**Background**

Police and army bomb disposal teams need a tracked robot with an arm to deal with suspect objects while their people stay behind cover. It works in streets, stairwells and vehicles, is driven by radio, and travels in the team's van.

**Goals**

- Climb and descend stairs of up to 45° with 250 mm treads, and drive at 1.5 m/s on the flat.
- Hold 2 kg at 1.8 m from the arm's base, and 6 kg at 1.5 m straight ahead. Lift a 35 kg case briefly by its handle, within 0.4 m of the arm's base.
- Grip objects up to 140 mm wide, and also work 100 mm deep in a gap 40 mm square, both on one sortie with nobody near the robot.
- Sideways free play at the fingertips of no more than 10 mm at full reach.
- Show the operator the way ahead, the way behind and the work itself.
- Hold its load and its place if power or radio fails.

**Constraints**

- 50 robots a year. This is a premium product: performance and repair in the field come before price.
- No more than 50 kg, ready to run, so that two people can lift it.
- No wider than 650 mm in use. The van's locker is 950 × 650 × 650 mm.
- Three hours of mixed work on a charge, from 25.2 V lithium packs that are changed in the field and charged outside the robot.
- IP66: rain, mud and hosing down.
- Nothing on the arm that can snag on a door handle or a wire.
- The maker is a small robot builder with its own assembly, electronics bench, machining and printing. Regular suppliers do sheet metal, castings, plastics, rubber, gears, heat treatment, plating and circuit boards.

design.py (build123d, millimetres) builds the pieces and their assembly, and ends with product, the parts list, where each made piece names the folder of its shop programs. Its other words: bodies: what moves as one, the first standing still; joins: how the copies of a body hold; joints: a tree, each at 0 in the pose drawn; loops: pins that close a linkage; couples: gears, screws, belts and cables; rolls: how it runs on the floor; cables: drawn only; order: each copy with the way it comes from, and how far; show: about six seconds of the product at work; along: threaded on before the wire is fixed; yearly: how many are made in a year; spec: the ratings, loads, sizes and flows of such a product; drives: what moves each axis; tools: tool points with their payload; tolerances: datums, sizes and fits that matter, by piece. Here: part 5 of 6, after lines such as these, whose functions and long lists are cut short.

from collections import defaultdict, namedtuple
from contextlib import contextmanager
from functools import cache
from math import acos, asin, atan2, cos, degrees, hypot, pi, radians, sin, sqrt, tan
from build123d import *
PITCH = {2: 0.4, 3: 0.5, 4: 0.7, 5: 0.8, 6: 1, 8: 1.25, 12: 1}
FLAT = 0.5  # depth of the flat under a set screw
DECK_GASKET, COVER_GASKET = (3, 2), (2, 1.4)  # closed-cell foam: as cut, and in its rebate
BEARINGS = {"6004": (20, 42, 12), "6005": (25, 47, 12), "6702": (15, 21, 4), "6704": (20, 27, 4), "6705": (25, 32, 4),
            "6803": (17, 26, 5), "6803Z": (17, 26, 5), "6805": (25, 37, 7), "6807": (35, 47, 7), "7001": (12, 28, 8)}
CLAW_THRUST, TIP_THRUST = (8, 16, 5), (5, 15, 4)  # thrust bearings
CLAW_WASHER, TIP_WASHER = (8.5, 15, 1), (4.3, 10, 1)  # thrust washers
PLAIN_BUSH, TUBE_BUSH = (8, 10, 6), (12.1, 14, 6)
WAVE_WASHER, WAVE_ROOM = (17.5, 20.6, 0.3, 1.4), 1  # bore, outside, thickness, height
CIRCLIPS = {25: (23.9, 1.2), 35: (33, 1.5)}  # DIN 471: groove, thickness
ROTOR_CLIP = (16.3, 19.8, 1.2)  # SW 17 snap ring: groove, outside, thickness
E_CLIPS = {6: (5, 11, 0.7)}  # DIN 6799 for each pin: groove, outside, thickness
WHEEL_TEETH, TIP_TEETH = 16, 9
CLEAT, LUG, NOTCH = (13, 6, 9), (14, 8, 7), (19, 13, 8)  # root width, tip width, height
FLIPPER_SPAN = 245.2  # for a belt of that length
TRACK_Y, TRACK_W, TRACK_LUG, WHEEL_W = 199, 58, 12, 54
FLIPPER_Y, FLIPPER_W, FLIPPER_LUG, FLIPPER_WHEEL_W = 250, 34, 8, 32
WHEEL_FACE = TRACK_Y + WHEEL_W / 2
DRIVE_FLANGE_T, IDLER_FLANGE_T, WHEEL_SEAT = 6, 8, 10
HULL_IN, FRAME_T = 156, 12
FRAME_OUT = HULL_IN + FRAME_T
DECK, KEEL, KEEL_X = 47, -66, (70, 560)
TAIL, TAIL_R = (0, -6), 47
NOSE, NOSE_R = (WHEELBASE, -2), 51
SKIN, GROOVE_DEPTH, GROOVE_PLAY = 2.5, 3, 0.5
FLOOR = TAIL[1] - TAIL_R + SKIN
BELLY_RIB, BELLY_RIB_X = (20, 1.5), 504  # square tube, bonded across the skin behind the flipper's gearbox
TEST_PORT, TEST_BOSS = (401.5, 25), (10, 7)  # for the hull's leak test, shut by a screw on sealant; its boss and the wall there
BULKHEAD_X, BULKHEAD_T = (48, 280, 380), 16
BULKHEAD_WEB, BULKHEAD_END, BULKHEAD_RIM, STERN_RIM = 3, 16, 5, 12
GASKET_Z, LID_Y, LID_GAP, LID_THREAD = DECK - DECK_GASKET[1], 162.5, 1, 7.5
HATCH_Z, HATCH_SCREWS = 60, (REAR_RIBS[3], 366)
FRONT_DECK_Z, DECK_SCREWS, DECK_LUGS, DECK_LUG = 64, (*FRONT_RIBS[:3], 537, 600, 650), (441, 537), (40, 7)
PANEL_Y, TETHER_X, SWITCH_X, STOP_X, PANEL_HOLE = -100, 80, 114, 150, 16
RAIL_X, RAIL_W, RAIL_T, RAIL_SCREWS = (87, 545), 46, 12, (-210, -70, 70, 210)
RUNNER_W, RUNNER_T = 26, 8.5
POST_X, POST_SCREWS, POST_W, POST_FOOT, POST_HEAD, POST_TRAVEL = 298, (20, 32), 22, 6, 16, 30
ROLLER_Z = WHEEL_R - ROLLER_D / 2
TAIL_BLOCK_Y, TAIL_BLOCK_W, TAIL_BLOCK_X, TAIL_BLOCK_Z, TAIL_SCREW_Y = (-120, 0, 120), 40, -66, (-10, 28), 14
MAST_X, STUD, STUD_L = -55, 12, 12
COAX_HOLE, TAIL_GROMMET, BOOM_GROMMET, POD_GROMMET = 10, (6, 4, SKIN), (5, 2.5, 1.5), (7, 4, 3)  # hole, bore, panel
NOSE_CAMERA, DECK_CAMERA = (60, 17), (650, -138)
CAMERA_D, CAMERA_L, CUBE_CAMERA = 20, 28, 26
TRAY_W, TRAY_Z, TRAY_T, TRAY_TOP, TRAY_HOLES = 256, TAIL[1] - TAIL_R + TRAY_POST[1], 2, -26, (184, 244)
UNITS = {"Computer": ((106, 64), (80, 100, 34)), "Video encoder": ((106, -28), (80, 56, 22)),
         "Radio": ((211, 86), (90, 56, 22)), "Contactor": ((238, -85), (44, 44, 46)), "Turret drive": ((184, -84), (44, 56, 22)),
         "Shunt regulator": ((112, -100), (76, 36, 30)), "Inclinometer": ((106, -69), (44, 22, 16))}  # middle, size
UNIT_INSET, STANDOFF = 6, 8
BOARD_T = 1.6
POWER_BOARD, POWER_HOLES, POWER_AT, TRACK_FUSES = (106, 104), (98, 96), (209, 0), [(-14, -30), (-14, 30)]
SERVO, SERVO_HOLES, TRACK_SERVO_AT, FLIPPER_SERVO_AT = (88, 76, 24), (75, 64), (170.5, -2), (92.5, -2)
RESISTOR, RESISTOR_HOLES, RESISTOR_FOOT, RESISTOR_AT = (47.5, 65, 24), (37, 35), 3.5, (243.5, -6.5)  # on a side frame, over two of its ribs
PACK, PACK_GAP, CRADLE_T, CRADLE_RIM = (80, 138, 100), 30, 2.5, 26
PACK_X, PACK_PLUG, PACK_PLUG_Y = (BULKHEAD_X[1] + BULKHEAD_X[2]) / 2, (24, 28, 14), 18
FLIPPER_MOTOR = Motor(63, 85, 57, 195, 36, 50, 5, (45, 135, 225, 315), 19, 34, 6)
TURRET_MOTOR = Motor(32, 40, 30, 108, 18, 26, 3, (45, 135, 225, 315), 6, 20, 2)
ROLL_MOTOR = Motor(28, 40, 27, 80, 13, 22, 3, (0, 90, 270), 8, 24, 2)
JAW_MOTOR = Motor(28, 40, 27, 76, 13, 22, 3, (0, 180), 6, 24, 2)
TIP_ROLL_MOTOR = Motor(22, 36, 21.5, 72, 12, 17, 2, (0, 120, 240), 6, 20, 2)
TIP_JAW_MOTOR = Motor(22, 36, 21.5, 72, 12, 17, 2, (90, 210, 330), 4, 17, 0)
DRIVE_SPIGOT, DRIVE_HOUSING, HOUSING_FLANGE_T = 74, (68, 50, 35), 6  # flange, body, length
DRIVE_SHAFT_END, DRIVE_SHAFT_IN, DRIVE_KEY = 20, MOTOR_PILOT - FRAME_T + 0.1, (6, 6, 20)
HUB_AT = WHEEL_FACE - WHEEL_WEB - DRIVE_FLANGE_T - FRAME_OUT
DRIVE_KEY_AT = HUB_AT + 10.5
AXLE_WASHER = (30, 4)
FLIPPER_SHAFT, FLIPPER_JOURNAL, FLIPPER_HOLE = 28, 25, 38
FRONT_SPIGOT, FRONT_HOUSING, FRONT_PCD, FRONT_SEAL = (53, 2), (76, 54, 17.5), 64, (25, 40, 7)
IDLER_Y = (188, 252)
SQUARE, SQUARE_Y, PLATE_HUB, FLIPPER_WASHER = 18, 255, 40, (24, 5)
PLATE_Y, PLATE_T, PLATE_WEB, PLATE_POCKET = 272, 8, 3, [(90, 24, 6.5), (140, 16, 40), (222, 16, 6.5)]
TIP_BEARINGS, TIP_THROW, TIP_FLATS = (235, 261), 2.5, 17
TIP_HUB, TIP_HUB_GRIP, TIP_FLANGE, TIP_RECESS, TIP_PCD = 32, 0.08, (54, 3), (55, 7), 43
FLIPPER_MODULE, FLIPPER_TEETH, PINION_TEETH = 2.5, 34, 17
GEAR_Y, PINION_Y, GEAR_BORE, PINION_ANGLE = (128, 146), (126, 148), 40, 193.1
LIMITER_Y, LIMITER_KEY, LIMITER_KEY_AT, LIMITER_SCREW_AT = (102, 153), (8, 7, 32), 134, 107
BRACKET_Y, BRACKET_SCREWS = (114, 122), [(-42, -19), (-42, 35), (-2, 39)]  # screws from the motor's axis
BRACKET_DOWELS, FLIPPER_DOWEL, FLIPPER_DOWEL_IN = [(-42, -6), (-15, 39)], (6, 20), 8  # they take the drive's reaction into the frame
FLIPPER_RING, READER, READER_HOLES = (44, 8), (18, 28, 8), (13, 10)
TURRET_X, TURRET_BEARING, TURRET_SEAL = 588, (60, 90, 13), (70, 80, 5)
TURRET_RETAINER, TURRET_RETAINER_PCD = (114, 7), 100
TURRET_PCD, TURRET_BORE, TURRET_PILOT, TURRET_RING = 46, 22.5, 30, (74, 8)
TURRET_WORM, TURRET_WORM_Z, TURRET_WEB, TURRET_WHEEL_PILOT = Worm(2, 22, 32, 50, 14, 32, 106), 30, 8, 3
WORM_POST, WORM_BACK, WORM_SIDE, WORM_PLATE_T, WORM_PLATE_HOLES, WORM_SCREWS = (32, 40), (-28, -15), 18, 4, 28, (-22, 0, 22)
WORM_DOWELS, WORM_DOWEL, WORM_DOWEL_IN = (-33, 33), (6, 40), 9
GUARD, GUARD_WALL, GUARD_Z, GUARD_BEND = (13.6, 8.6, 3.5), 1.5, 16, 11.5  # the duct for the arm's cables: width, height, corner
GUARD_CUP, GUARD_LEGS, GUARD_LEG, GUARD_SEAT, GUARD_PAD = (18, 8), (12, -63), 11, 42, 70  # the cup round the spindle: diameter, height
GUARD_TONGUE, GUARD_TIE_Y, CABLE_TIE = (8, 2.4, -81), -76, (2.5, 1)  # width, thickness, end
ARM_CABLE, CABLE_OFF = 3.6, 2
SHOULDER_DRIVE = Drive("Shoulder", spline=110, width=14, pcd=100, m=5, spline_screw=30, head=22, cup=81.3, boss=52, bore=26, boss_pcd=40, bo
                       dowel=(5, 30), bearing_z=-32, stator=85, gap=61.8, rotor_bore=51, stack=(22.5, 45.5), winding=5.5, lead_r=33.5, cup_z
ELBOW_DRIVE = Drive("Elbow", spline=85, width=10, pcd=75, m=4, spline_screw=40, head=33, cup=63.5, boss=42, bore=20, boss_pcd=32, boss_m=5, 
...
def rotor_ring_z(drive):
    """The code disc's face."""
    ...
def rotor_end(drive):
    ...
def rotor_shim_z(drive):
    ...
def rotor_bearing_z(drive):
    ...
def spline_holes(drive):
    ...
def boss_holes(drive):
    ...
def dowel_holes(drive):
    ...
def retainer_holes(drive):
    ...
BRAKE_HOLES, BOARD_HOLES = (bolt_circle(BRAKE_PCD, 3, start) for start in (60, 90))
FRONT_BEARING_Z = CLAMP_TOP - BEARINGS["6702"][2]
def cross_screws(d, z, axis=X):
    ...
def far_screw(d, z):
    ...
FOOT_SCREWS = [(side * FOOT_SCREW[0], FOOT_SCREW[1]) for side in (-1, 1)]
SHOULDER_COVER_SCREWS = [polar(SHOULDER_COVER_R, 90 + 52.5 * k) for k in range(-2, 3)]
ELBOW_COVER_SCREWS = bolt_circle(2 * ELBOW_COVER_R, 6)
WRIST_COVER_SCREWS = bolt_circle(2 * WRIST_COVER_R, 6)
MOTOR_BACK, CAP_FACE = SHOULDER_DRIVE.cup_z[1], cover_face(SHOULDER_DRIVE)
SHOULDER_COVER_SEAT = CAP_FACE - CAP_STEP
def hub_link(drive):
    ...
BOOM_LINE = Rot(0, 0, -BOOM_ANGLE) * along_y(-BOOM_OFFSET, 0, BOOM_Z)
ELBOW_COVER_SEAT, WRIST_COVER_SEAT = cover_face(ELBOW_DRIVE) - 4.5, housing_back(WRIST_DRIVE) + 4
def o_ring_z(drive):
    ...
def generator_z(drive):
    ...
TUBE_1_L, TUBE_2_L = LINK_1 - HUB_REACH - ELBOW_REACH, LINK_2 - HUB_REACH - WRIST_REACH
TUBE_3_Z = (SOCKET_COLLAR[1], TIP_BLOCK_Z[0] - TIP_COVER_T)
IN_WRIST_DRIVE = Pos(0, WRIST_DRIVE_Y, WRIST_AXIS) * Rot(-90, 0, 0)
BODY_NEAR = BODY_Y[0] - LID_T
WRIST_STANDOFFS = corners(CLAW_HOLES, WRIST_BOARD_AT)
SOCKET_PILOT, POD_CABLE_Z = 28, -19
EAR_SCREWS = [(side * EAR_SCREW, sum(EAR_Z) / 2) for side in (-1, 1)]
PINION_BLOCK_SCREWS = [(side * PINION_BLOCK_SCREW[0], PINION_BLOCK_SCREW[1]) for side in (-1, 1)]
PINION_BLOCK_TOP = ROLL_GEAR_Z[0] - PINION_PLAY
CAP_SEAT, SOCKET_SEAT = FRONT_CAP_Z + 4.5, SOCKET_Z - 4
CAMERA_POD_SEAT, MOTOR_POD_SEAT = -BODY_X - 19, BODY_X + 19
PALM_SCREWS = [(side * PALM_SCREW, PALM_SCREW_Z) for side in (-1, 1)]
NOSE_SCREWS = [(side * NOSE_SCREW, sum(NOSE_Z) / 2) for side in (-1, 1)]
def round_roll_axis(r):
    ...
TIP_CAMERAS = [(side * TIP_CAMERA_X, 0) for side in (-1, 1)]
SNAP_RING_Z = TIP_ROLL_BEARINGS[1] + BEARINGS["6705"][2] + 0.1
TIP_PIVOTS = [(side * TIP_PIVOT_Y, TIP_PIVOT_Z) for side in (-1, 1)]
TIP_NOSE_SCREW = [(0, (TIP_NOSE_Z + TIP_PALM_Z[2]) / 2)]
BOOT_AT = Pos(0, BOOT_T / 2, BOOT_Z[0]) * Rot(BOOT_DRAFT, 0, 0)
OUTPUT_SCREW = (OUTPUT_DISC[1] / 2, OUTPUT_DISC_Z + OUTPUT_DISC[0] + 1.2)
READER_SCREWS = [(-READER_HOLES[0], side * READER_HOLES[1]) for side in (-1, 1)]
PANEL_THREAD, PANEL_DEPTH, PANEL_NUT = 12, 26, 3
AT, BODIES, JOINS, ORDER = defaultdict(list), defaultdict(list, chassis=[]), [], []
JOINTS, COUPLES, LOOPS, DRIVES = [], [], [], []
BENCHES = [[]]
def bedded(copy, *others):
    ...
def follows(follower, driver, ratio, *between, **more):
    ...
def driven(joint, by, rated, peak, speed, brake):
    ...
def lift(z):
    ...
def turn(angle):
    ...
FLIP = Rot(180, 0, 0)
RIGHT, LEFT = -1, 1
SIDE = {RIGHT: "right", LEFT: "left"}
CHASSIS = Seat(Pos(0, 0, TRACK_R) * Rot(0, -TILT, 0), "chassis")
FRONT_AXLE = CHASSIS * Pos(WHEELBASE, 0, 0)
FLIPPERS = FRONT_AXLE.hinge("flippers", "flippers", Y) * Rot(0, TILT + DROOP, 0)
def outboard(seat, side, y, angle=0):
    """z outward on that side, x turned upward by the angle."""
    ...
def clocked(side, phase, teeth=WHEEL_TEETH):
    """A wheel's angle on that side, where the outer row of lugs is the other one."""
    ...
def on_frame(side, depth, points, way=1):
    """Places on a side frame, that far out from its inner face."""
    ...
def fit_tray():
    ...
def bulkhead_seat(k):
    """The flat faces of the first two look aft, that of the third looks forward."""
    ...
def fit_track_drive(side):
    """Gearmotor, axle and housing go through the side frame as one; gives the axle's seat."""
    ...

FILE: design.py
def fit_pocket_screws(side, points):
    for level in sorted({z for _, z in points}):
        CHASSIS.screws("Cap", 4, pocket_floor(level) + 7, on_frame(side, pocket_floor(level), [(x, z) for x, z in points if z == level]))


def fit_track_servo(side):
    (outboard(CHASSIS * Pos(TRACK_SERVO_AT[0], 0, TRACK_SERVO_AT[1]), side, HULL_IN) * FLIP).put("Servo drive")
    fit_pocket_screws(side, TRACK_SERVO_SCREWS)
    (outboard(CHASSIS * Pos(RESISTOR_AT[0], 0, RESISTOR_AT[1]), side, HULL_IN) * FLIP).put("Braking resistor")  # on heat paste
    CHASSIS.screws("Cap", 3, 10, on_frame(side, -RESISTOR_FOOT, RESISTOR_SCREWS, -1))


def fit_flipper_housing(side, frame, shaft):
    """The bearing is pressed on by its inner ring; the seal goes on last, over a sleeve that covers the grooves."""
    face = outboard(FRONT_AXLE, side, FRAME_OUT)
    (face * lift(-FRONT_SPIGOT[1])).bearing("Bearing 6005", "flippers", Z, 120, shaft)
    housing = face.put("Flipper housing", Z, 120, glue=frame)
    face.screws("Cap", 5, 16, on(Z, HOUSING_FLANGE_T, FRONT_HOLES))
    (face * lift(FRONT_HOUSING[2] - FRONT_SEAL[2])).put("Flipper seal", Z, 110, press=housing)


def fit_flipper_drive(frame):
    """Shaft, slip clutch and gearmotor, on the left frame."""
    axle = FLIPPERS * Rot(-90, 0, 0)
    with axle.bench("flipper shaft", -Z, 130):
        shaft = axle.put("Flipper shaft")
        (axle * Pos(key_floor(LIMITER_KEY, FLIPPER_SHAFT), 0, LIMITER_KEY_AT)).put("Limiter key", X, 10)
        with axle.bench("slip clutch", Z, 190):
            axle.put("Limiter hub")  # the gear slips in it at 200 N m
            gear = (FRONT_AXLE.of("flippers") * Rot(-90, 0, 0) * turn(-PINION_ANGLE) * lift(GEAR_Y[0])).put("Flipper gear", -Z, 50)
            axle.put("Limiter nut", -Z, 30)
        axle.screws("Set", 5, 6, on(Y, FLIPPER_SHAFT / 2 + 6, [(0, LIMITER_SCREW_AT)]))
        (axle * lift(3 - HULL_IN)).put("Flipper encoder ring", -Z, 140, glue=shaft)
    fit_flipper_housing(LEFT, frame, shaft)
    bracket = CHASSIS * Pos(PINION_AT[0], 0, PINION_AT[1])
    bracket.hinge("flipper pinion", "flipper pinion", Y)
    face, clock = outboard(bracket, LEFT, BRACKET_Y[0]), -PINION_ANGLE
    with bracket.bench("flipper pinion", -Y, 45):  # pressed in by the outer ring, with a fork behind the teeth
        pinion = (face * turn(clock) * lift(PINION_Y[0] - BRACKET_Y[0])).of("flipper pinion").put("Flipper pinion")
        outboard(bracket, LEFT, HULL_IN).bearing("Bearing 6805", "flipper pinion", Z, 10, pinion, frame)
    dowels = CHASSIS.each("Flipper dowel", on_frame(LEFT, FLIPPER_DOWEL_IN, FRAME_BRACKET_DOWELS, -1), 12, press=frame)
    with bracket.bench("flipper gearmotor", -Y, 45):
        bracket.put("Flipper bracket", press=dowels)
        motor = face.gearmotor("Flipper", "flipper pinion", clock)
        bracket.screws("Countersunk", 5, 16, on(Y, BRACKET_Y[1], motor_holes(FLIPPER_MOTOR)))
    CHASSIS.screws("Button", 5, 25, on_frame(LEFT, FRAME_T, FRAME_BRACKET_SCREWS))
    follows("flipper pinion", "flippers", -FLIPPER_TEETH / PINION_TEETH, pinion, gear)
    driven("flippers", motor, 135, 200, 40, True)
    return shaft


def fit_frame_screws(side):
    CHASSIS.screws("Button", 4, 20, on_frame(side, FRAME_T, FRAME_FACE_SCREWS))
    fit_pocket_screws(side, FRAME_POCKET_SCREWS)
    CHASSIS.screws("Cap", 4, 6, on_frame(side, TEST_BOSS[1], [TEST_PORT]))


def fit_skin():
    with CHASSIS.bench("skin", Y, 330):
        skin = CHASSIS.put("Hull skin")
        CHASSIS.each("Blind standoff", on(Z, FLOOR - SKIN, TRAY_SCREWS), 12, -Z, press=skin)  # clinched in on sealant: the skin flows into their undercut
        (CHASSIS * Pos(BELLY_RIB_X, 0, FLOOR + BELLY_RIB[0] / 2) * Rot(-90, 0, 0)).put("Belly rib", -Y, 20, glue=skin)
        CHASSIS.each("Tail grommet", on(X, -TAIL_R, [(y, TAIL[1]) for y in TAIL_BLOCK_Y]), 10, -Z)
        for y in TAIL_BLOCK_Y:
            (CHASSIS * Pos(TAIL[0], y, TAIL[1])).put("Tail block", -X, glue=skin)
        CHASSIS.screws("Cap", 4, 10, on(X, SKIN - TAIL_R + 0.15, TAIL_SCREWS))
        (CHASSIS * on(X, NOSE[0] + NOSE_R, [NOSE_CAMERA])[0]).put("Bullet camera", glue=skin)
    return skin


def fit_belt(seat, use):
    """Moulded over its cords, and laid round wheels of which one at least is still loose."""
    with seat.bench(f"{use.lower()} belt {len(AT[f'{use} belt']) + 1}", in_place="wound"):
        belt = seat.put(f"{use} belt")
        seat.step([seat.add(f"{use} cords", overmould=belt)], in_place="wound")
    return belt


def fit_track(side, axle):
    """Both wheels slide onto their axles with the belt round them; gives the flipper's wheel."""
    word, track, front_wheel, arm = SIDE[side], f"{SIDE[side]} track", f"{SIDE[side]} front wheel", outboard(FLIPPERS, side, 0)
    FLIPPERS.hinge(front_wheel, front_wheel, Y)
    hub = outboard(FRONT_AXLE, side, 0, clocked(side, TRACK_PHASE)).of(front_wheel)
    (axle * Pos(key_floor(DRIVE_KEY, DRIVE_SHAFT_END), 0, DRIVE_KEY_AT)).put("Drive key", X, 10)
    (arm * lift(IDLER_Y[0] - CIRCLIPS[25][1])).put("Circlip 25", Z, 100)
    with axle.bench(track, Z, 120):
        with axle.bench(f"{word} drive wheel"):
            drive_wheel = (axle * lift(WHEEL_FACE - WHEEL_W - FRAME_OUT)).put("Drive wheel")
            (axle * lift(HUB_AT)).put("Drive hub", -Z, 70)
            axle.each("Drive wheel screw", on(-Z, HUB_AT, WHEEL_HOLES), 25)
        with hub.bench(front_wheel, Z, 120):
            barrel = (hub * lift(IDLER_Y[0])).put("Idler hub")
            for z, way in ((IDLER_Y[0], -Z), (IDLER_Y[1] - BEARINGS["6805"][2], Z)):
                (hub * lift(z)).bearing("Bearing 6805", "flippers", way, housing=barrel)
            idler_wheel = (hub * lift(WHEEL_FACE - WHEEL_W)).put("Idler wheel", -Z, 60)
            flipper_wheel = (hub * lift(FLIPPER_WHEEL_AT)).put("Flipper wheel", Z, 50)
            hub.each("Front wheel screw", on(Z, FLIPPER_WHEEL_AT + WHEEL_SEAT, WHEEL_HOLES), 60)
        belt = fit_belt(CHASSIS * Pos(0, side * TRACK_Y, 0) * Rot(90, 0, 0), "Track")
    (axle * lift(WHEEL_FACE - FRAME_OUT)).put("Axle washer")
    axle.screws("Black button", 6, 16, on(Z, WHEEL_FACE - FRAME_OUT + AXLE_WASHER[1], CENTRE))
    (arm * lift(IDLER_Y[1])).put("Circlip 25", Z, 20)
    COUPLES.append({"follows": front_wheel, "drive": track, "between": [drive_wheel, idler_wheel], "belt": belt})
    return flipper_wheel


def fit_guides(side):
    """Rail and tensioner go in through the belt's loop, clear of its lugs, and then up against it."""
    word, rise = SIDE[side], LUG[2] + 1
    rail = CHASSIS * Pos(sum(RAIL_X) / 2, side * FRAME_OUT, KEEL) * turn(90 - 90 * side)
    with rail.bench(f"{word} rail", path=[rail.way(Z * rise), rail.way(Y * 80)]):
        rail.put("Rail")
        (rail * Pos(0, RUNNER_Y, 0)).put("Runner", -Z)
        rail.screws("Cap", 4, 10, on(-Z, 5 - RUNNER_T, [(x, RUNNER_Y) for x in RAIL_SCREWS]))
    CHASSIS.screws("Cap", 5, 25, on_frame(side, 0, FRAME_RAIL_SCREWS, -1))
    post = outboard(CHASSIS * Pos(POST_X, 0, ROLLER_Z), side, FRAME_OUT) * turn(90 + 90 * side)
    with post.bench(f"{word} tensioner", path=[post.way(Y * -rise), post.way(Z * 80)]):
        post.put("Tension post")
        (post * lift(POST_HEAD + 0.2)).hinge(f"{word} roller", f"{word} roller").put("Tension roller")
        (post * lift(POST_HEAD)).put("Shoulder screw", Z, 45)
    CHASSIS.screws("Cap", 4, 12, on_frame(side, FRAME_T + POST_FOOT, FRAME_POST_SCREWS))


def fit_flipper(side, flipper_wheel, shaft):
    """The belt goes round the tip wheel before that is screwed to the plate."""
    word, arm = SIDE[side], outboard(FLIPPERS, side, 0)
    tip, end = f"{word} tip wheel", arm * Pos(FLIPPER_SPAN, 0, 0)
    (FLIPPERS * Pos(FLIPPER_SPAN, 0, 0)).hinge(tip, tip, Y)
    with arm.bench(tip, Z, 60):
        wheel = (end * turn(-side * clocked(side, TIP_PHASE, TIP_TEETH)) * lift(FLIPPER_WHEEL_AT)).of(tip)
        tip_wheel = wheel.put("Tip wheel")
        hub = wheel.put("Tip hub", -Z, press=tip_wheel)
        wheel.each("Drive wheel screw", on(-Z, TIP_RECESS[1] - TIP_FLANGE[1], TIP_WHEEL_HOLES), 25)
        inboard, outside = ((end * lift(z)).of(tip) for z in TIP_BEARINGS)
        with end.bench(f"{word} tip axle", Z, 45):  # pressed in by the outer ring
            axle = (end * lift(TIP_BEARINGS[0])).put("Tip axle")
            outside.bearing("Bearing 6803", "flippers", -Z, 40, axle, hub)
        inboard.bearing("Bearing 6803", "flippers", -Z, 40, axle, hub)  # by both rings at once
    belt = fit_belt(FLIPPERS * Pos(0, side * FLIPPER_Y, 0) * Rot(90, 0, 0), "Flipper")
    (arm * lift(PLATE_Y)).put("Flipper plate", glue=shaft)
    end.screws("Button", 8, 45, on(-Z, TIP_BEARINGS[0], [(0, TIP_THROW)]))
    (arm * lift(PLATE_Y + PLATE_T)).put("Flipper washer")
    arm.screws("Black button", 8, 20, on(Z, PLATE_Y + PLATE_T + FLIPPER_WASHER[1], CENTRE))
    COUPLES.append({"follows": tip, "drive": f"{word} front wheel", "between": [flipper_wheel, tip_wheel], "belt": belt})

def fit_chassis():
    with CHASSIS.bench("right side"):
        seat = outboard(CHASSIS, RIGHT, HULL_IN)
        right = seat.put("Right frame")
        fit_track_servo(RIGHT)
        reader = seat * Pos(FLIPPER_READER_X, 0, 0) * FLIP
        reader.put("Encoder reader")
        reader.screws("Button", 3, 12, on(Z, READER[2], READER_SCREWS))
    cross = [bulkhead_seat(k).put(name, Y, 110) for k, name in enumerate(("Stern bulkhead", "Bulkhead"))]
    with CHASSIS.bench("front bulkhead", Z, 110):
        seat = bulkhead_seat(2)
        cross.append(seat.put("Bulkhead"))
        (seat * Pos(*FLIPPER_SERVO_AT) * FLIP).put("Servo drive")
        seat.screws("Cap", 4, 10, on(Z, BULKHEAD_WEB, FLIPPER_SERVO_SCREWS))
    cross.append(CHASSIS.put("Nose beam"))
    fit_frame_screws(RIGHT)
    skin = fit_skin()
    with CHASSIS.bench("left side", Y, 460):
        left = (CHASSIS * Pos(0, HULL_IN, 0) * Rot(90, 0, 0)).put("Left frame")
        fit_track_servo(LEFT)
        shaft = fit_flipper_drive(left)
    fit_frame_screws(LEFT)
    fit_flipper_housing(RIGHT, right, shaft)
    bedded(skin, right, left, cross[0], cross[-1])
    for frame in (right, left):
        bedded(frame, cross[0], cross[-1])
    fit_tray()
    for side in SIDE:
        flipper_wheel = fit_track(side, fit_track_drive(side))
        fit_guides(side)
        fit_flipper(side, flipper_wheel, shaft)
    return skin


def fit_drive(drive, seat, housing, moves, fit_link, rating):
    """The inside of a strain wave joint, in its housing. fit_link puts on what the joint carries."""
    name, joint, board = drive.name, drive.name.lower(), board_z(drive)
    rotor, cup_top = f"{joint} rotor", drive.cup_z[1]
    out, spindle = (seat * turn(CLOCK[joint])).of(moves), seat.hinge(rotor, rotor, AXIS[joint])
    (seat * lift(front(drive))).bearing(f"{drive.size} bearing", moves, -Z)
    face = seat * lift(front(drive)) * FLIP
    with seat.bench(f"{joint} retainer", -Z):
        ring_copy = face.put(f"{drive.size} retainer", glue=housing)
        (face * lift(0.5)).put(f"{drive.size} seal", press=ring_copy)
    face.screws("Countersunk", 3, 12, on(Z, RETAINER_T, retainer_holes(drive)))
    with seat.bench(f"{joint} flange", Z, 100):
        flange = out.put(f"{name} flange")
        out.each(f"{name} dowel", on(Z, front(drive) - 3.5, dowel_holes(drive)), 35, glue=flange)
    link = fit_link()
    out.put(f"{name} friction shim", Z, 120)
    flexspline = out.put(f"{name} flexspline", Z, 90)
    spline = seat.put(f"{name} circular spline", Z, 70)
    with seat.bench(f"{joint} clamp", Z, 90):
        clamp = out.put(f"{name} clamp ring")
        out.put(f"{name} cable tube", Z, 20, glue=clamp)
        (out * lift(FRONT_BEARING_Z - (WAVE_ROOM + WAVE_WASHER[3]) / 2)).put("Wave washer", Z, 105)
    out.screws("Cap", drive.boss_m, int(CLAMP_TOP - 0.5 - drive.boss_head), on(-Z, drive.boss_head, boss_holes(drive)))  # 12.9; M5 to 9 N m, M4 to 4.5 N m
    (out * lift(drive.boss_head)).put("Cable bush", -Z, 25, glue=link)
    with seat.bench(f"{joint} motor", Z, 105):
        cup = seat.put("Motor housing", glue=[housing, spline]) if drive is SHOULDER_DRIVE else seat.put(f"{name} stator cup", glue=spline)
        stator = seat.put(f"{name} stator", -Z, glue=cup)
        with seat.bench(rotor, -Z, 70):
            shaft = core = spindle.put(f"{name} rotor shaft")
            if drive is SHOULDER_DRIVE:
                core = spindle.put("Rotor carrier", Z, 60, glue=shaft)
            magnets = spindle.put(f"{name} rotor", Z, 60, glue=core)
            (spindle * lift(rotor_end(drive) - TUBE_BUSH[2])).put("Tube bush", Z, 10, press=shaft)
        (seat * lift(rotor_bearing_z(drive))).bearing("Bearing 6803Z", rotor, Z, 30, shaft)
        (spindle * lift(cup_top)).put("Rotor snap ring", Z, 25)
        seat.step([(seat * lift(cup_top)).add(f"{name} brake"), (spindle * lift(cup_top)).add(f"{name} brake hub")], Z, 30)
        seat.screws("Cap", 3, 2 * ((drive.brake[1] + 6) // 2), on(Z, board - SPACER, BRAKE_HOLES))
        with seat.bench(f"{joint} seal plate", -Z):
            plate = (seat * lift(drive.width)).put(f"{name} seal plate", glue=cup)
            (seat * lift(drive.width + SEAL_PLATE_Z[2] - ROTOR_SEAL[2])).put("Rotor seal", Z, 10, press=plate)
        generator = spindle.put(f"{name} wave generator", -Z, 35, glue=shaft)
        (spindle * lift(generator_z(drive)[0] - ROTOR_CLIP[2])).put("Rotor snap ring", -Z, 20)
        (out * lift(FRONT_BEARING_Z)).bearing("Bearing 6702", rotor, -Z, 10, shaft)
    seat.screws("Cap", drive.m, drive.spline_screw, on(Z, drive.head, spline_holes(drive)), cup_top - drive.head)
    (spindle * lift(rotor_shim_z(drive))).put("Rotor shims", Z, 20)
    (spindle * lift(rotor_ring_z(drive))).put("Rotor magnet ring", Z, 20, glue=shaft)
    seat.each("Board spacer", on(Z, board - SPACER, BOARD_HOLES), 20)
    (seat * lift(board)).put("Joint board", Z, 20)
    seat.screws("Cap", 3, drive.brake[1] + 12, on(Z, board + BOARD_T, BOARD_HOLES))
    disc = (seat * lift(board)).of(moves)
    (disc * lift(TUBE_OVER)).put("Output shims", Z, 10)
    disc.put("Output magnet ring", Z, 20)
    disc.screws("Set", 2, 3, on(Y, OUTPUT_SCREW[0], [(0, OUTPUT_SCREW[1])]))
    follows(rotor, joint, -160, generator, flexspline, unit=True)
    driven(joint, [stator, magnets], *rating, True)
    return link


def fit_round_cover(drive, seat, holes, head, length):
    with seat.bench(f"{drive.name.lower()} cover"):
        seat.put(f"{drive.name} cover")
        (seat * lift(o_ring_z(drive))).put(f"O-ring {drive.spline - 3}", -Z, 10)
    seat.screws("Bright cap", 3, length, on(Z, head, holes))


def fit_cross_screws(seat, tube, z, m, length, axis=X):
    for place in cross_screws(tube[0], z, axis):
        seat.screws("Black button", m, length, [place])


AXIS = {"shoulder": -Z, "elbow": -Z, "wrist": Z}
CLOCK = {"shoulder": -SHOULDER_ANGLE, "elbow": -ELBOW_ANGLE, "wrist": WRIST_ANGLE}
DECK_AXIS = CHASSIS * Pos(TURRET_X, 0, 0)
TURRET = DECK_AXIS.hinge("turret", "turret", Z, range=[-180, 180])
SHOULDER = TURRET * Pos(0, TURRET_AXIS, SHOULDER_Z) * Rot(90, 0, 0)
UPPER_ARM = SHOULDER.hinge("shoulder", "upper arm", AXIS["shoulder"], range=[-82, 108]) * turn(CLOCK["shoulder"])
ELBOW = UPPER_ARM * Pos(ELBOW_OFFSET, LINK_1, hub_face(SHOULDER_DRIVE) + HUB_LINK_OVER - ELBOW_LINK_Z)
FOREARM = ELBOW.hinge("elbow", "forearm", AXIS["elbow"], range=[-170, 168]) * turn(CLOCK["elbow"])
WRIST = FOREARM * Pos(0, LINK_2, hub_face(ELBOW_DRIVE) + HUB_LINK_OVER + WRIST_LINK_Z) * Rot(0, 180, 0)
HAND = WRIST.hinge("wrist", "hand", AXIS["wrist"], range=[-227, 133]) * turn(CLOCK["wrist"] + 180) * IN_WRIST_DRIVE.inverse()
CLAW = HAND.hinge("claw roll", "claw")
TIP = HAND.hinge("tip roll", "tip", range=[-180, 180])
BOOM_STUB = ELBOW * BOOM_LINE


def fit_pin(seat, name, d, grip, travel=45):
    seat.put(name, Z, travel)
    (seat * lift(-grip - 0.1 - E_CLIPS[d][2])).put(f"E-clip {d}", -X, 12)


def fit_large_claw():
    sleeve = CLAW.put("Roll sleeve")
    spindle = (CLAW * lift(CLAW_PIVOT_Z)).hinge("claw worm", "claw worm")
    motor = (CLAW * lift(JAW_MOTOR_Z) * FLIP).gearmotor("Jaw", "claw worm", 0, 120)
    bedded(motor[0], sleeve)
    CLAW.screws("Cap", 3, 10, on(-Z, SLEEVE_HEAD_Z[0], motor_holes(JAW_MOTOR)))
    (CLAW * lift(SLEEVE_HEAD_Z[0] - CLAW_WASHER[2])).put("Claw thrust washer", -Z)
    worm = spindle.put("Claw worm", -Z)
    (CLAW * lift(NOSE_Z[1] + CLAW_THRUST[2]) * FLIP).bearing("Claw thrust bearing", "claw worm", Z, 20)
    with CLAW.bench("claw nose", -Z):
        nose = CLAW.put("Claw nose")
        (CLAW * lift(NOSE_Z[1] - PLAIN_BUSH[2] - 1)).put("Plain bush", press=nose)
    halves = {"lower": CLAW, "upper": CLAW * turn(180)}
    for word, half in halves.items():
        jaw, outer, finger, way = f"{word} jaw", f"{word} outer link", f"{word} finger", 1 if half is CLAW else -1
        link = (half * Pos(CLAW_PIVOT[0], 0, CLAW_PIVOT_Z)).hinge(jaw, jaw, -Y, range=[0, JAW_RANGE])
        guide = (half * Pos(CLAW_OUTER[0], 0, CLAW_OUTER[1])).hinge(outer, outer, -Y, range=[0, JAW_RANGE])
        (link * Pos(CLAW_LINK[0], 0, CLAW_LINK[1])).hinge(finger, finger, Y, range=[0, JAW_RANGE])
        LOOPS.append({"between": [finger, outer], "at": guide.point(CLAW_LINK[0], 0, CLAW_LINK[1]), "axis": half.way(Y)})
        with half.bench(jaw, X, 60):
            arm = link.put("Inner link")
            wheel = (link * Rot(90, 0, 0) * turn(90 + 90 * way)).add("Claw wheel")
            link.step([wheel], Z, 45)
            link.each("Claw dowel", on(Y, -LINK_T / 2, [(0, -CLAW_DOWEL_R), (0, CLAW_DOWEL_R)]), 25, press=arm)
            guide.put("Outer link", Y)
            with half.bench(finger, -Z):
                block = half.of(finger).put("Claw finger")
                (half.of(finger) * Plane.YZ.location).put("Claw pad", -Z, glue=block)
            for place in on(Y * -way, -way * LINK_T / 2, CLAW_KNUCKLES):
                fit_pin(half.of(finger) * place, "Knuckle pin", CLAW_PIN, LINK_T)
        if half is CLAW:
            follows("claw worm", jaw, CLAW_WORM.teeth, worm, wheel)
        else:
            follows(jaw, "claw worm", 1 / CLAW_WORM.teeth, wheel, worm)
    for half in halves.values():
        plate = half * Plane.XZ.location * lift(PALM_GAP / 2)
        plate.put("Palm plate")
        plate.screws("Button", 5, 12, on(Z, PALM_T, PALM_SCREWS))
        plate.screws("Countersunk", 4, 12, on(Z, PALM_T, NOSE_SCREWS))
    for side in (-1, 1):
        for x, z in (CLAW_PIVOT, CLAW_OUTER):
            fit_pin(CLAW * Pos(side * x, -PALM_GAP / 2 - PALM_T, z) * Rot(90, 0, 0) * turn(-90), "Palm pin", CLAW_PIN, PALM_GAP + 2 * PALM_T)
    driven("lower jaw", motor, 34, 50, 10, False)  # both jaws together; the worm locks them
    return sleeve


def fit_tip_fingers():
    palm = TIP.put("Tip palm")
    spindle = (TIP * lift(TIP_PIVOT_Z)).hinge("tip worm", "tip worm") * turn(90)
    motor = (TIP * lift(TIP_SLEEVE_Z[2])).gearmotor("Tip jaw", "tip worm", 180)
    bedded(motor[0], palm)
    TIP.screws("Cap", 2, 10, on(Z, TIP_PALM_Z[1], motor_holes(TIP_JAW_MOTOR)))
    (TIP * lift(TIP_PALM_Z[1])).put("Tip thrust washer")
    worm = spindle.put("Tip worm", glue=motor[1])
    (TIP * lift(TIP_NOSE_Z - TIP_THRUST[2])).bearing("Tip thrust bearing", "tip worm", Z, 20)
    TIP.put("Tip nose")
    for side in (-1, 1):
        TIP.screws("Countersunk", 3, 10, on(X * side, side * TIP_PALM[0], TIP_NOSE_SCREW))
    spindle.screws("Set", 3, 3, on(Y, TIP_JAW_MOTOR.shaft / 2 - FLAT + 3, [(0, TIP_SET_SCREW_Z - TIP_PIVOT_Z)]))
    for word, half, way in (("left", TIP, 1), ("right", TIP * turn(180), -1)):
        jaw = f"{word} tip jaw"
        pivot = (half * Pos(0, *TIP_PIVOTS[1])).hinge(jaw, jaw, -X, range=[0, TIP_JAW_RANGE])
        with half.bench(jaw, Y):
            finger = half.of(jaw).put("Tip finger")
            wheel = (pivot * Plane.YZ.location * turn(90 + 90 * way)).add("Finger wheel")
            pivot.step([wheel], -Z, 30)
            pivot.each("Tip dowel", on(X, -TIP_DOWEL[1] / 2, [(0, -TIP_DOWEL_R), (0, TIP_DOWEL_R)]), 25, press=finger)
            (half.of(jaw) * BOOT_AT).put("Finger boot", Z, 70, glue=finger)
        fit_pin(half * Pos(way * TIP_PALM[0], *TIP_PIVOTS[1]) * Rot(0, 90 * way, 0) * turn(-90), "Tip pin", TIP_PIN, 2 * TIP_PALM[0])
        if half is TIP:
            follows("tip worm", jaw, -TIP_WORM.teeth, worm, wheel)
        else:
            follows(jaw, "tip worm", -1 / TIP_WORM.teeth, wheel, worm)
    driven("left tip jaw", motor, 12, 15, 6, False)  # both jaws together; the worm locks them
    return palm


def fit_small_claw(socket):
    block = HAND.put("Tip block")
    HAND.each("Bullet camera", on(Z, TIP_BLOCK_Z[2], TIP_CAMERAS), glue=block)
    (HAND * lift(TUBE_3_Z[1])).put("Tip cover", -Z, glue=block)
    HAND.screws("Button", 3, 6, on(-Z, TUBE_3_Z[1], TIP_COVER_SCREWS))
    with HAND.bench("tip cartridge", Z, 190):
        cartridge = HAND.put("Tip cartridge", glue=block)
        motor = (HAND * lift(CARTRIDGE_Z[0])).gearmotor("Tip roll", "tip")
        HAND.screws("Cap", 2, 8, on(Z, CARTRIDGE_Z[1], motor_holes(TIP_ROLL_MOTOR)))
        with HAND.bench("tip sleeve", Z, 100):
            sleeve = TIP.put("Tip sleeve")
            for size, z, way in zip(("6704", "6705"), TIP_ROLL_BEARINGS, (-Z, Z)):
                (HAND * lift(z)).bearing(f"Bearing {size}", "tip", way, 30, sleeve, cartridge)
        (HAND * lift(SNAP_RING_Z)).put("Snap ring", Z, 25)
        (HAND * lift(CARTRIDGE_Z[2] - TIP_SEAL[2])).put("Tip seal", Z, 20, press=cartridge)
    with HAND.bench("tip fingers", Z, 90):
        bedded(fit_tip_fingers(), sleeve)
    for place in cross_screws(PALM_DOGS, PALM_DOG_Z, Y):  # they hold the palm as dogs, by the holes in the sleeve
        TIP.screws("Set", 3, 4, [place])
    (HAND * lift(TUBE_3_Z[0])).put("Probe tube", -Z, 140, glue=[cartridge, socket])
    fit_cross_screws(HAND, TUBE_3, TIP_SCREW_Z, 4, 6, Y)
    driven("tip roll", motor, 2, 3, 60, False)


def fit_hand(body):
    """All that the wrist body holds."""
    rings = [(HAND * lift(ROLL_BEARINGS[1])).bearing("Bearing 6807", "claw", -Z, 50, housing=body)]
    HAND.put("Roll spacer", -Z, 40)
    rings.append((HAND * lift(ROLL_BEARINGS[0])).bearing("Bearing 6807", "claw", -Z, 20, housing=body))
    with HAND.bench("front cap", -Z):
        cap = HAND.put("Front cap", glue=body)
        (HAND * lift(FRONT_CAP_Z + ROLL_SEAL[2]) * FLIP).put("Roll seal", press=cap)
    HAND.screws("Cap", 4, 20, on(-Z, CAP_SEAT, CAP_SCREWS))
    gear = CLAW.add("Roll gear")
    HAND.step([gear], path=[HAND.way(Z * 2.2), HAND.way(Y * -60)])
    with HAND.bench("large claw", -Z, 90):
        sleeve = fit_large_claw()
    bedded(sleeve, *[inner for inner, _ in rings])  # medium-strength retaining compound keeps the inner rings from creeping
    for place in round_roll_axis(ROLL_HUB / 2):
        CLAW.screws("Set", 4, 6, [place])
    clip = (CLAW * lift(ROLL_HUB_Z)).add(f"Circlip {SLEEVE_D}")
    HAND.step([clip], path=[HAND.way(Z * 6), HAND.way(Y * -60)])
    slip_ring = [HAND.add("Slip ring stator"), CLAW.add("Slip ring rotor", glue=sleeve)]
    HAND.step(slip_ring, path=[HAND.way(Z * 7), HAND.way(Y * -60)])
    HAND.screws("Cap", 3, 8, on(-Y, CAVITY_FLOOR - 3, [SLIP_RING_SCREW]))
    spindle = (HAND * Pos(ROLL_X, 0, 0)).hinge("roll pinion", "roll pinion")
    with HAND.bench("roll gearmotor", X):
        HAND.put("Roll motor plate")
        motor = (HAND * Pos(ROLL_X, 0, EAR_Z[1]) * FLIP).gearmotor("Roll", "roll pinion")
        HAND.screws("Cap", 3, 10, on(-Z, EAR_Z[0], motor_holes(ROLL_MOTOR, (ROLL_X, 0))))
        pinion = spindle.put("Roll pinion", -Z)
        with HAND.bench("pinion block", -Z):
            block = HAND.put("Pinion block")
            (HAND * Pos(ROLL_X, 0, PINION_BLOCK_TOP - PLAIN_BUSH[2])).put("Plain bush", press=block)
    HAND.screws("Cap", 3, 25, on(X, EAR_X[1], EAR_SCREWS))
    HAND.screws("Cap", 3, 20, on(X, PINION_BLOCK[0], PINION_BLOCK_SCREWS))
    with HAND.bench("motor pod", X):
        pod = HAND.put("Motor pod", glue=body)
        (HAND * Pos(0, 2 - MOTOR_POD_W, 0) * Plane.XZ.location).put("Pod window", glue=pod)
    HAND.screws("Cap", 3, 25, on(X, MOTOR_POD_SEAT, MOTOR_POD_SCREWS))
    HAND.each("Pod grommet", on(X, -BODY_X, [(0, POD_CABLE_Z)]), 10, -Z, glue=body)
    with HAND.bench("camera pod", -X):
        pod = HAND.put("Camera pod", glue=body)
        HAND.each("Bullet camera", on(-Z, CAMERA_POD_Z[0], [WRIST_CAMERA]), glue=pod)
        (HAND * on(Y, CAMERA_EAR[1], [(WRIST_CAMERA[0], CAMERA_LEAD_Z)])[0]).put("Blanking screw", Z, 8, glue=pod)
    HAND.screws("Cap", 4, 25, on(-X, CAMERA_POD_SEAT, CAMERA_POD_SCREWS))
    HAND.each("Board standoff", on(-Y, CAVITY_FLOOR, WRIST_STANDOFFS), 65)
    (HAND * Pos(WRIST_BOARD_AT[0], CAVITY_FLOOR - WRIST_STANDOFF, WRIST_BOARD_AT[1]) * Plane.XZ.location).put("Bridge board")  # its sockets face the lid
    HAND.screws("Cap", 3, 6, on(-Y, CAVITY_FLOOR - WRIST_STANDOFF - BOARD_T, WRIST_STANDOFFS))
    socket = HAND.put("Probe socket", glue=body)
    HAND.screws("Cap", 4, 16, on(Z, SOCKET_SEAT, CAP_SCREWS))
    with HAND.bench("small claw", Z, 50):
        fit_small_claw(socket)
    fit_cross_screws(HAND, TUBE_3, TUBE_3_Z[0] + TUBE_3_SPIGOT_L / 2, 4, 8)
    opening = HAND * Pos(0, BODY_Y[0], 0) * Plane.XZ.location
    (opening * lift(-COVER_GASKET[1])).put("Wrist gasket", glue=body)  # self-adhesive
    opening.put("Wrist lid")
    HAND.screws("Black button", 3, 8, on(-Y, BODY_NEAR, LID_SCREWS))
    follows("roll pinion", "claw roll", -ROLL_TEETH / ROLL_PINION_TEETH, pinion, gear)
    driven("claw roll", motor, 11, 16, 60, True)


def fit_wrist(tube):
    housing = WRIST.put("Wrist housing", glue=tube)
    body = fit_drive(WRIST_DRIVE, WRIST, housing, "hand", lambda: HAND.put("Wrist body", -Y), (43, 120, 30))
    fit_round_cover(WRIST_DRIVE, WRIST, WRIST_COVER_SCREWS, WRIST_COVER_SEAT, 10)
    fit_hand(body)


def fit_boom(housing):
    """It is held by one thumb screw, and comes off with its plug for stowing and for work low down."""
    (m, length, _, _), mouth = THUMB_SCREW, BOOM_STUB * lift(BOOM_ROOT + BOOM_STUB_L)
    mouth.put("Boom socket", glue=housing)
    boom, head = BOOM_STUB.of("boom"), (BOOM_STUB * lift(BOOM_END)).of("boom")
    with boom.bench("boom"):
        tube = (boom * lift(BOOM_ROOT)).put("Boom tube")
        plug = (mouth * lift(BOOM_SOCKET[3] + 0.3)).of("boom")
        with plug.bench("boom plug", -Z):
            plug.put("Boom plug", glue=plug.put("Plug holder", glue=tube))
        with head.bench("boom head"):
            block = head.put("Boom head", glue=tube)
            (head * Pos(0, 4, BOOM_HEAD[2] - BOOM_GROMMET[2])).put("Boom grommet", Z, 10, glue=block)
            (head * Pos(0, BOOM_EAR[0] - BOOM_HEAD[1] / 2, BOOM_PIVOT)).put("Zoom camera", Y)
            head.screws("Bright cap", 6, 14, on(-Y, -BOOM_HEAD[1] / 2, [(0, BOOM_PIVOT)]))
        fit_cross_screws(boom, BOOM_TUBE, BOOM_END - BOOM_SPIGOT_L / 2, 4, 6)
    undone, place = round(360 * (length + 1) / PITCH[m]), BOOM_STUB * far_screw(BOOM_TUBE[0], BOOM_ROOT + BOOM_STUB_L / 2)[0]
    screw = place.joint("screw", "boom screw", "boom screw", Z, pitch=PITCH[m], range=[0, undone], comes_out=True).put("Thumb screw", Z, length + 2)
    mouth.joint("slide", "boom", "boom", Z, range=[0, BOOM_STUB_L + 5], comes_out=True, after={"boom screw": undone}, holds_by=[screw, tube])


def fit_link(name, drive, hub_seat, hub, tube, length, screw, fit_next):
    """The hub's cover, a tube on the hub, and the next joint on the tube."""
    outside = hub_face(drive) - HUB_T - HUB_COVER_T
    (hub_seat * lift(outside)).put("Hub cover", -Z, glue=hub)
    hub_seat.screws("Button", 3, 6, on(-Z, outside, HUB_COVER_SCREWS))
    root = hub_seat * hub_link(drive)
    copy = root.put(f"{name} tube", Z, 50, glue=hub)
    with root.bench(f"{name.lower()} joint", Z, 50):
        fit_next(copy)
    for z in (SPIGOT_L / 2, length - SPIGOT_L / 2):
        fit_cross_screws(root, tube, z, 5, screw)


def fit_elbow(tube):
    housing = ELBOW.put("Elbow housing", glue=tube)
    hub = fit_drive(ELBOW_DRIVE, ELBOW, housing, "forearm", lambda: FOREARM.put("Elbow hub", -Z), (120, 229, 20))
    fit_round_cover(ELBOW_DRIVE, ELBOW, ELBOW_COVER_SCREWS, ELBOW_COVER_SEAT, 20)
    fit_boom(housing)
    fit_link("Forearm", ELBOW_DRIVE, FOREARM, hub, TUBE_2, TUBE_2_L, 8, fit_wrist)


def fit_arm():
    housing = SHOULDER.put("Shoulder housing")
    hub = fit_drive(SHOULDER_DRIVE, SHOULDER, housing, "upper arm", lambda: UPPER_ARM.put("Shoulder hub", -Z), (260, 370, 15))
    fit_link("Upper arm", SHOULDER_DRIVE, UPPER_ARM, hub, TUBE_1, TUBE_1_L, 10, fit_elbow)


def fit_turret_slip_ring():
    """The case's leads are drawn ahead of it through the shoulder's foot. The spindle's leads get their plugs once the wheel and the guard are threaded on."""
    DECK_AXIS.step([(seat * lift(CAPSULE_FACE)).add(f"Turret slip ring {part}") for seat, part in ((TURRET, "case"), (DECK_AXIS, "spindle"))], -Z, 50)
    TURRET.screws("Cap", 2, 6, on(-Z, CAPSULE_FACE, CAPSULE_HOLES))


def fit_shoulder_cover():
    """The slip ring's upper leads are plugged in under it."""
    (SHOULDER * lift(MOTOR_BACK)).put("Shoulder gasket")
    SHOULDER.put("Shoulder cover")
    SHOULDER.screws("Bright cap", 3, 22, on(Z, SHOULDER_COVER_SEAT, SHOULDER_COVER_SCREWS + FOOT_SCREWS))

def fit_turret():
    deck = CHASSIS.put("Front deck")
    (DECK_AXIS * lift(TURRET_SEAT)).bearing("Turret bearing", "turret")
    shaft = TURRET.put("Turret shaft", -Z)
    top = DECK_AXIS * lift(FRONT_DECK_Z)
    with top.bench("turret retainer"):
        ring_copy = top.put("Turret retainer", glue=deck)
        (top * lift(1)).put("Turret seal", press=ring_copy)
    top.screws("Countersunk", 4, 16, on(Z, TURRET_RETAINER[1], TURRET_RETAINER_HOLES))
    (TURRET * lift(TURRET_FLANGE - TURRET_RING[1])).put("Turret encoder ring", -Z, glue=shaft)
    reader = DECK_AXIS * Pos(0, -TURRET_READER_Y, DECK) * turn(90) * FLIP
    reader.put("Encoder reader")
    reader.screws("Button", 3, 12, on(Z, READER[2], READER_SCREWS))
    with top.bench("arm"):
        fit_arm()
    fit_turret_slip_ring()
    wheel = (TURRET * lift(TURRET_WORM_Z)).put("Turret wheel", -Z)
    TURRET.screws("Cap", 6, 45, on(-Z, TURRET_WHEEL_TOP - TURRET_WEB, TURRET_HOLES))
    guard = DECK_AXIS.put("Cable guard", -Z)
    DECK_AXIS.screws("Cap", 4, 12, on(-Z, GUARD_SEAT, GUARD_SCREWS), GUARD_SEAT - GUARD_Z)
    DECK_AXIS.step([(DECK_AXIS * Pos(0, GUARD_TIE_Y, 0)).add("Cable tie", tie=guard)], in_place="tied")
    fit_shoulder_cover()
    mount = CHASSIS * Pos(TURRET_WORM_X, 0, TURRET_WORM_Z)
    along = mount * Rot(90, 0, 0)
    spindle = along.hinge("turret worm", "turret worm")
    with mount.bench("turret drive", -X):
        bracket = mount.put("Worm bracket")
        worm = spindle.put("Turret worm", Z, 90)
        for z, way in ((WORM_POST[0], Z), (SHIM_T - WORM_POST[1], -Z)):
            (along * lift(z)).bearing("Bearing 7001", "turret worm", way, 20, worm, bracket)  # face to face
        far, near = along * Rot(0, 180, 0) * lift(WORM_POST[1]), along * lift(WORM_POST[1])
        (far * lift(-SHIM_T)).put("Worm shims", Z, 10)
        far.put("Worm plate")
        with near.bench("turret gearmotor"):
            near.put("Worm plate")
            motor = (near * lift(WORM_PLATE_T) * FLIP).gearmotor("Turret", "turret worm")
            near.screws("Countersunk", 3, 8, on(-Z, 0, motor_holes(TURRET_MOTOR)))
        for plate in (far, near):
            plate.screws("Cap", 3, 10, on(Z, WORM_PLATE_T, WORM_PLATE_SCREWS))
    CHASSIS.each("Bracket dowel", on(-Z, DECK + WORM_DOWEL_IN, DECK_WORM_DOWELS), 50, press=[bracket, deck])
    CHASSIS.screws("Cap", 5, 45, on(-Z, TURRET_WORM_Z - WORM_SIDE, DECK_WORM_SCREWS))
    (CHASSIS * Pos(*DECK_CAMERA, FRONT_DECK_Z)).put("Cube camera")
    follows("turret worm", "turret", -TURRET_WORM.teeth, worm, wheel)
    driven("turret", motor, 80, 120, 30, True)


def fit_decks(skin):
    cradle = (CHASSIS * Pos(PACK_X, 0, FLOOR)).put("Battery cradle", Z, 110, glue=skin)
    CHASSIS.each("Pack plug", on(Z, FLOOR + CRADLE_T, [(PACK_X, side * PACK_PLUG_Y) for side in SIDE]), glue=cradle)
    (CHASSIS * lift(GASKET_Z)).put("Deck gasket")
    with CHASSIS.bench("front deck", Z, 60):
        fit_turret()
    CHASSIS.screws("Cap", 4, 16, on(Z, DECK_SCREW_SEAT, DECK_HOLES), 40)
    with CHASSIS.bench("rear lid"):
        CHASSIS.put("Rear lid")
        for name, place in zip(("Tether socket", "Main switch", "Stop button"), on(Z, REAR_LID_TOP, PANEL_HOLES)):
            (CHASSIS * place).put(name)
        CHASSIS.each("Panel nut", on(Z, DECK, PANEL_HOLES), 30, -Z)
    CHASSIS.screws("Black button", 4, 10, on(Z, REAR_LID_TOP, REAR_LID_HOLES))
    CHASSIS.screws("Cap", 4, 10, on(Z, REAR_LID_TOP, HUMP_HOLES), 10)
    CHASSIS.each("Battery pack", [Pos(PACK_X, side * (PACK_GAP + PACK[1]) / 2, FLOOR + CRADLE_T) * turn(90 - 90 * side) for side in SIDE], 110)
    with CHASSIS.bench("hatch"):
        hatch = CHASSIS.put("Battery hatch")
        (CHASSIS * Pos(PACK_X, 0, HATCH_CEILING) * FLIP).put("Battery pad", glue=hatch)
    CHASSIS.screws("Cap", 4, 10, on(Z, REAR_LID_TOP, both_sides(HATCH_SCREWS)), 10)
    for name, y, angle in zip(("Control antenna", "Cube camera", "Video antenna"), TAIL_BLOCK_Y, (0, 180, 0)):
        (CHASSIS * Pos(MAST_X, y, TAIL[1] + TAIL_BLOCK_Z[1]) * turn(angle)).put(name)


fit_decks(fit_chassis())
ORDER += BENCHES.pop()


# ================================================================ Wiring
#
# Supply rails
#   Battery  25.2 V   2 packs of 12 Ah, 60 A each, fused inside and charged outside; an ideal diode each on the power board, so neither feeds the other
#   Drives   25.2 V   100 A, from the battery rail through the contactor; 87 A with every drive at its limit, and the controller keeps one pack to 60 A
#                     a fuse for each branch. Each track drive's chopper puts what its motor gives back into a 1 ohm resistor from 30 V: 900 W a side,
#                     against 695 W in a stop from top speed at peak torque. The side frames take 100 W each for good, and the controller holds the
#                     speed downhill to that (0.65 m/s at 45 degrees). A shunt regulator at 31 V takes the rest, and a suppressor diode the spikes
#   Arm      25.2 V   10 A, fused from the drive rail, over the two 10 A ways of the turret's slip ring, and passed on from joint board to joint board
#   Logic    25.2 V   3 A, from each pack by a small diode, through a fuse and the main switch; it stays on when the drives are stopped
#   Computer 12 V     3 A, step-down converter on the power board, from the logic rail
#   Run      25.2 V   from the logic rail through the stop button's 2 NC and the computer's watchdog relay. It holds the contactor in, and goes to every
#                     drive and board: without it their power stages are off and their brakes closed, whatever their processors or the drive rail do
# Loads, their drivers and cables
#   Track motors (30 A, 50 A peak), their brakes and encoders     a servo drive each, 6 mm cable; it draws 30 A at most from the rail, 40 A fuse, 6 mm cable
#   Braking resistors (30 A in pulses, 10 A r.m.s.)               the chopper of each track drive, 4 mm cable
#   Flipper motor (9 A, 13 A peak), brake, encoder; its reader    third servo drive, 5 mm and 2.5 mm cable; supply 10 A, 15 A fuse, 5 mm cable
#   Turret motor (5 A, 7.5 A peak), brake, encoder; its reader    turret drive, 4 mm and 2.5 mm cable; supply 5 A, 7.5 A fuse, 3 mm cable
#   Shoulder (5.5 A, 7.5 A peak), elbow and wrist motors, brakes  a joint board each, which reads the nonius discs of rotor and output
#   Claw roll motor (0.8 A, 1.2 A peak), brake and encoder        bridge board in the wrist, which limits and measures each motor's current,
#   Jaw motor (1.3 A, 1.9 A peak) and encoder, by the slip ring   and stores the four counts at switch-off
#   Tip roll and tip jaw motors (0.3 A, 0.4 A peak), encoders     bridge board, through the probe tube
#   Nose, deck and tail cameras                                   video encoder, 2.5 mm and 1.8 mm cable
#   Boom, wrist and two tip cameras                               elbow and bridge boards; a line each in the arm's data cable, to the video encoder
#   Computer, video encoder, radio                                computer rail, 2.5 mm cable
#   Inclinometer, and the processors of drives and boards         logic rail, with CAN and Run in one 2.5 mm cable each, or in the arm's data cable
# The turret's slip ring has a 2 A way for each core of the arm's data cable: CAN high and low, logic (0.5 A) and its return, Run, four video lines and their screen.
# The arm's plugs are flat, and are drawn through the joints' bores end first.

CABLES = []
POWER, SIGNAL = "red rubber", "black rubber"
BOARD_TOP = TRAY_Z + STANDOFF + BOARD_T
POWER_PLUGS = {"right pack": (47, 12), "left pack": (47, -12), "to contactor": (20, -44), "from contactor": (-3, -44), "right servo": (-34, -30), "left servo": (-34, 30),
               "flipper servo": (-29, 16.5), "arm": (-29, 5.5), "turret": (-29, -5.5), "shunt": (-29, -16.5), "computer": (-39, 46), "video": (-29.5, 46), "radio": (-20, 46),
               "switch": (38, -46.5), "stop": (-38, -46.5), "coil": (-23, -46.5), "right bus": (-48, -30), "turret bus": (-48, -18), "inclinometer": (-48, -6), "computer bus": (-48, 6),
               "flipper bus": (-48, 18), "left bus": (-48, 30), "arm data": (-39.5, 8), "arm video": (-39.5, -8)}
BRIDGE_PLUGS = {"power": (-7.2, 14), "data": (7.3, 14.5), "roll": (18.5, -10), "jaw": (2, -23), "tip roll": (-7, 24), "tip jaw": (6.5, 24),
                "wrist camera": (-14, -14.5), "right camera": (-18, 13), "left camera": (18, 13)}
JOINT_PLUGS = {"motor": LEAD_ANGLE, "power out": LEAD_ANGLE + 120, "data out": LEAD_ANGLE + 90, "brake": LEAD_ANGLE + 125, "camera": LEAD_ANGLE + 115}  # where their cables leave, round the rim
NOTCH_R = BOARD_NOTCH[0] + 3


def run(seat, d, *corners):
    """Points and headings along straight lengths joined by bends."""
    points = [Vector(*corner) for corner in corners]
    ways = [(b - a).normalized() for a, b in zip(points, points[1:])]
    stations = [(points[0], ways[0])]
    for corner, before, after in zip(points[1:], ways, ways[1:]):
        reach = 3.2 * d * tan(radians(before.get_angle(after)) / 2)
        stations += [(corner - before * reach, before), (corner + after * reach, after)]
    return [[seat.body, seat.point(*point), seat.way(way)] for point, way in stations + [(points[-1], ways[-1])]]


def cable(d, finish, *runs):
    CABLES.append({"d": d, "finish": finish, "through": [station for seat, *corners in runs for station in run(seat, d, *corners)]})


def rise(x, y, start, z):
    return [(x, y, start), (x, y, z)]


def from_power(plug, z):
    return rise(POWER_AT[0] + POWER_PLUGS[plug][0], POWER_AT[1] + POWER_PLUGS[plug][1], BOARD_TOP + 2, z)


def from_unit(name, along, z):
    (x, y), (_, _, height) = UNITS[name]
    return rise(x + along, y, TRAY_Z + TRAY_T + height, z)


def wire_hull():
    terminal, (front_end, rear_end) = HULL_IN - SERVO[2] + 1, (TRACK_SERVO_AT[0] + side * (SERVO[0] / 2 - 6) for side in (1, -1))
    panel, face = REAR_LID_TOP - PANEL_DEPTH, BULKHEAD_X[2] + BULKHEAD_T / 2 + SERVO[2] - 1
    inboard, outboard_end = (side * (SERVO[0] / 2 - 6) - FLIPPER_SERVO_AT[0] for side in (1, -1))
    hull = lambda d, finish, *corners: cable(d, finish, (CHASSIS, *corners))
    for side, word in SIDE.items():
        y, z = -side * 9, FLOOR + CRADLE_T + PACK_PLUG[2] / 2
        hull(6, POWER, *from_power(f"{word} pack", 2), (BAYS[1][0] + 5, y, 2), (BAYS[1][0] + 5, y, z), (PACK_X - PACK_PLUG[0] / 2, y, z))
        hull(6, POWER, *from_power(f"{word} servo", 10), (front_end, side * 100, 10), (front_end, side * terminal, 10))
        hull(6, SIGNAL, (rear_end, side * terminal, 8), (rear_end, side * 16, 8), (32.1, side * 16, 8))
        hull(4, POWER, *[(x, side * y, -12) for x, y in ((front_end, terminal), (front_end, terminal - 15), (RESISTOR_AT[0], terminal - 15), (RESISTOR_AT[0], HULL_IN - RESISTOR[2]))])
        hull(2.5, SIGNAL, *from_power(f"{word} bus", 19), (rear_end, side * 110, 19), (rear_end, side * terminal, 19))
    hull(6, POWER, *from_power("to contactor", 30), *from_unit("Contactor", 11, 30)[::-1])
    hull(6, POWER, *from_power("from contactor", 30), *from_unit("Contactor", -11, 30)[::-1])
    hull(2.5, SIGNAL, *from_power("coil", 20), *from_unit("Contactor", 0, 20)[::-1])
    hull(5, POWER, *from_power("flipper servo", 13), (262, 10, 13), (450, 10, 13), (450, inboard, 13), (face, inboard, 13))
    hull(2.5, SIGNAL, *from_power("flipper bus", 12), (200, 0, 12), (432, 0, 12), (432, inboard, -8), (face, inboard, -8))
    hull(5, SIGNAL, (face, outboard_end, PINION_AT[1]), (PINION_AT[0], outboard_end, PINION_AT[1]), (PINION_AT[0], BRACKET_Y[0] - FLIPPER_MOTOR.length, PINION_AT[1]))
    hull(2.5, SIGNAL, (FLIPPER_READER_X - READER[0], 4 - HULL_IN, 0), (520, 4 - HULL_IN, 0), (470, outboard_end, 4), (face, outboard_end, 4))
    hull(3, POWER, *from_power("turret", -2), *from_unit("Turret drive", 4, -2)[::-1])
    hull(4, POWER, *from_power("shunt", 8), *from_unit("Shunt regulator", 26, 8)[::-1])
    for plug, name, along, z in (("turret bus", "Turret drive", -12, 14), ("computer bus", "Computer", 19, 14), ("inclinometer", "Inclinometer", 8, -3), ("arm video", "Video encoder", 24, 0)):
        hull(2.5, SIGNAL, *from_power(plug, z), *from_unit(name, along, z)[::-1])
    hull(4, SIGNAL, *from_unit("Turret drive", 12, 20), (200, -11, 20), (470, -11, 20), (470, -135, TURRET_WORM_Z), (TURRET_WORM_X - TURRET_MOTOR.can / 2, -135, TURRET_WORM_Z))
    past = BRACKET_Y[0] - FLIPPER_MOTOR.length - 8
    hull(2.5, SIGNAL, *from_unit("Turret drive", -4, 25), (180, -12, 25), (462, -12, 25), (480, past, 6), (555, past, 6), (TURRET_X, past, DECK - 4), (TURRET_X, -TURRET_READER_Y - READER[0], DECK - 4))
    for plug, name, along in (("computer", "Computer", 30), ("video", "Video encoder", 30), ("radio", "Radio", -22)):
        hull(2.5, POWER, *from_power(plug, 6), *from_unit(name, along, 6)[::-1])
    hull(3, SIGNAL, *from_unit("Computer", -8, 24), *from_unit("Video encoder", -8, 24)[::-1])
    hull(3, SIGNAL, *from_unit("Computer", -16, 26), *from_unit("Radio", 10, 26)[::-1])
    hull(3, SIGNAL, *from_unit("Computer", -26, 10), *rise(TETHER_X, PANEL_Y, panel, 10)[::-1])
    hull(2.5, POWER, *from_power("switch", 0), *rise(SWITCH_X, PANEL_Y, panel, 0)[::-1])
    hull(2.5, POWER, *from_power("stop", 4), *rise(STOP_X + 2, PANEL_Y, panel, 4)[::-1])
    hull(2.5, POWER, *from_unit("Computer", -32, 15), *rise(STOP_X - 2, PANEL_Y, panel, 15)[::-1])
    hull(2.5, SIGNAL, *from_unit("Video encoder", 20, 19), (150, 3, 19), (440, 3, 19), (480, NOSE_CAMERA[0], 19), (630, NOSE_CAMERA[0], 19), (NOSE[0] + NOSE_R - CAMERA_L, *NOSE_CAMERA))
    hull(2.5, SIGNAL, *from_unit("Video encoder", 10, 30), (140, -5, 30), (445, -5, 30), (480, -100, 2), (550, -100, 2), (585, -125, 30), *rise(*DECK_CAMERA, FRONT_DECK_Z - STUD_L + 1, 30)[::-1])
    stud_end = TAIL[1] + TAIL_BLOCK_Z[1] - STUD_L + 1
    hull(1.8, SIGNAL, *from_unit("Video encoder", -24, TAIL[1]), (72, 0, TAIL[1]), *rise(MAST_X, 0, stud_end, TAIL[1])[::-1])
    for side, along in ((RIGHT, -34), (LEFT, -28)):
        y = side * TAIL_BLOCK_Y[2]
        hull(1.8, SIGNAL, *from_unit("Radio", along, 16), (150, side * 4, 16), (60, side * 4, 10), (-38.5, side * 4, 4), (-38.5, side * 105, 4), (-36.5, y, TAIL[1]), *rise(MAST_X, y, stud_end, TAIL[1])[::-1])


ELBOW_ENTRY = {-1: [(-23, -90, -4), (-21.5, -37.5, 2.4), (-4, -31, 6)], 1: [(-19, -90, -4), (-19.5, -35.5, 2.4), (2, -33, 3.5)]}  # heights from the stator cup's back


def into_board(drive, side):
    """Up through the notch beside the board's two incoming sockets."""
    return side * CABLE_OFF, -NOTCH_R, board_z(drive) + 2


def through_joint(drive, seat, side):
    """From the board's outgoing plug, over the code disc and down the cable tube."""
    plug, top = polar(26.5, JOINT_PLUGS["power out" if side < 0 else "data out"]), cover_face(drive) - COVER_T - 2.2
    return seat, *rise(*plug, board_z(drive) + 3, top), *rise(side * CABLE_OFF, 0, 40, top)[::-1]


def through_hub(drive, seat, side):
    x, z, link = side * CABLE_OFF, hub_face(drive) - HUB_T + 4, hub_face(drive) + HUB_LINK_OVER
    return seat, (x, 0, -25), (x, 0, z), (x, 52.5, z), (x, 70, link - 5), (x, 105, link)
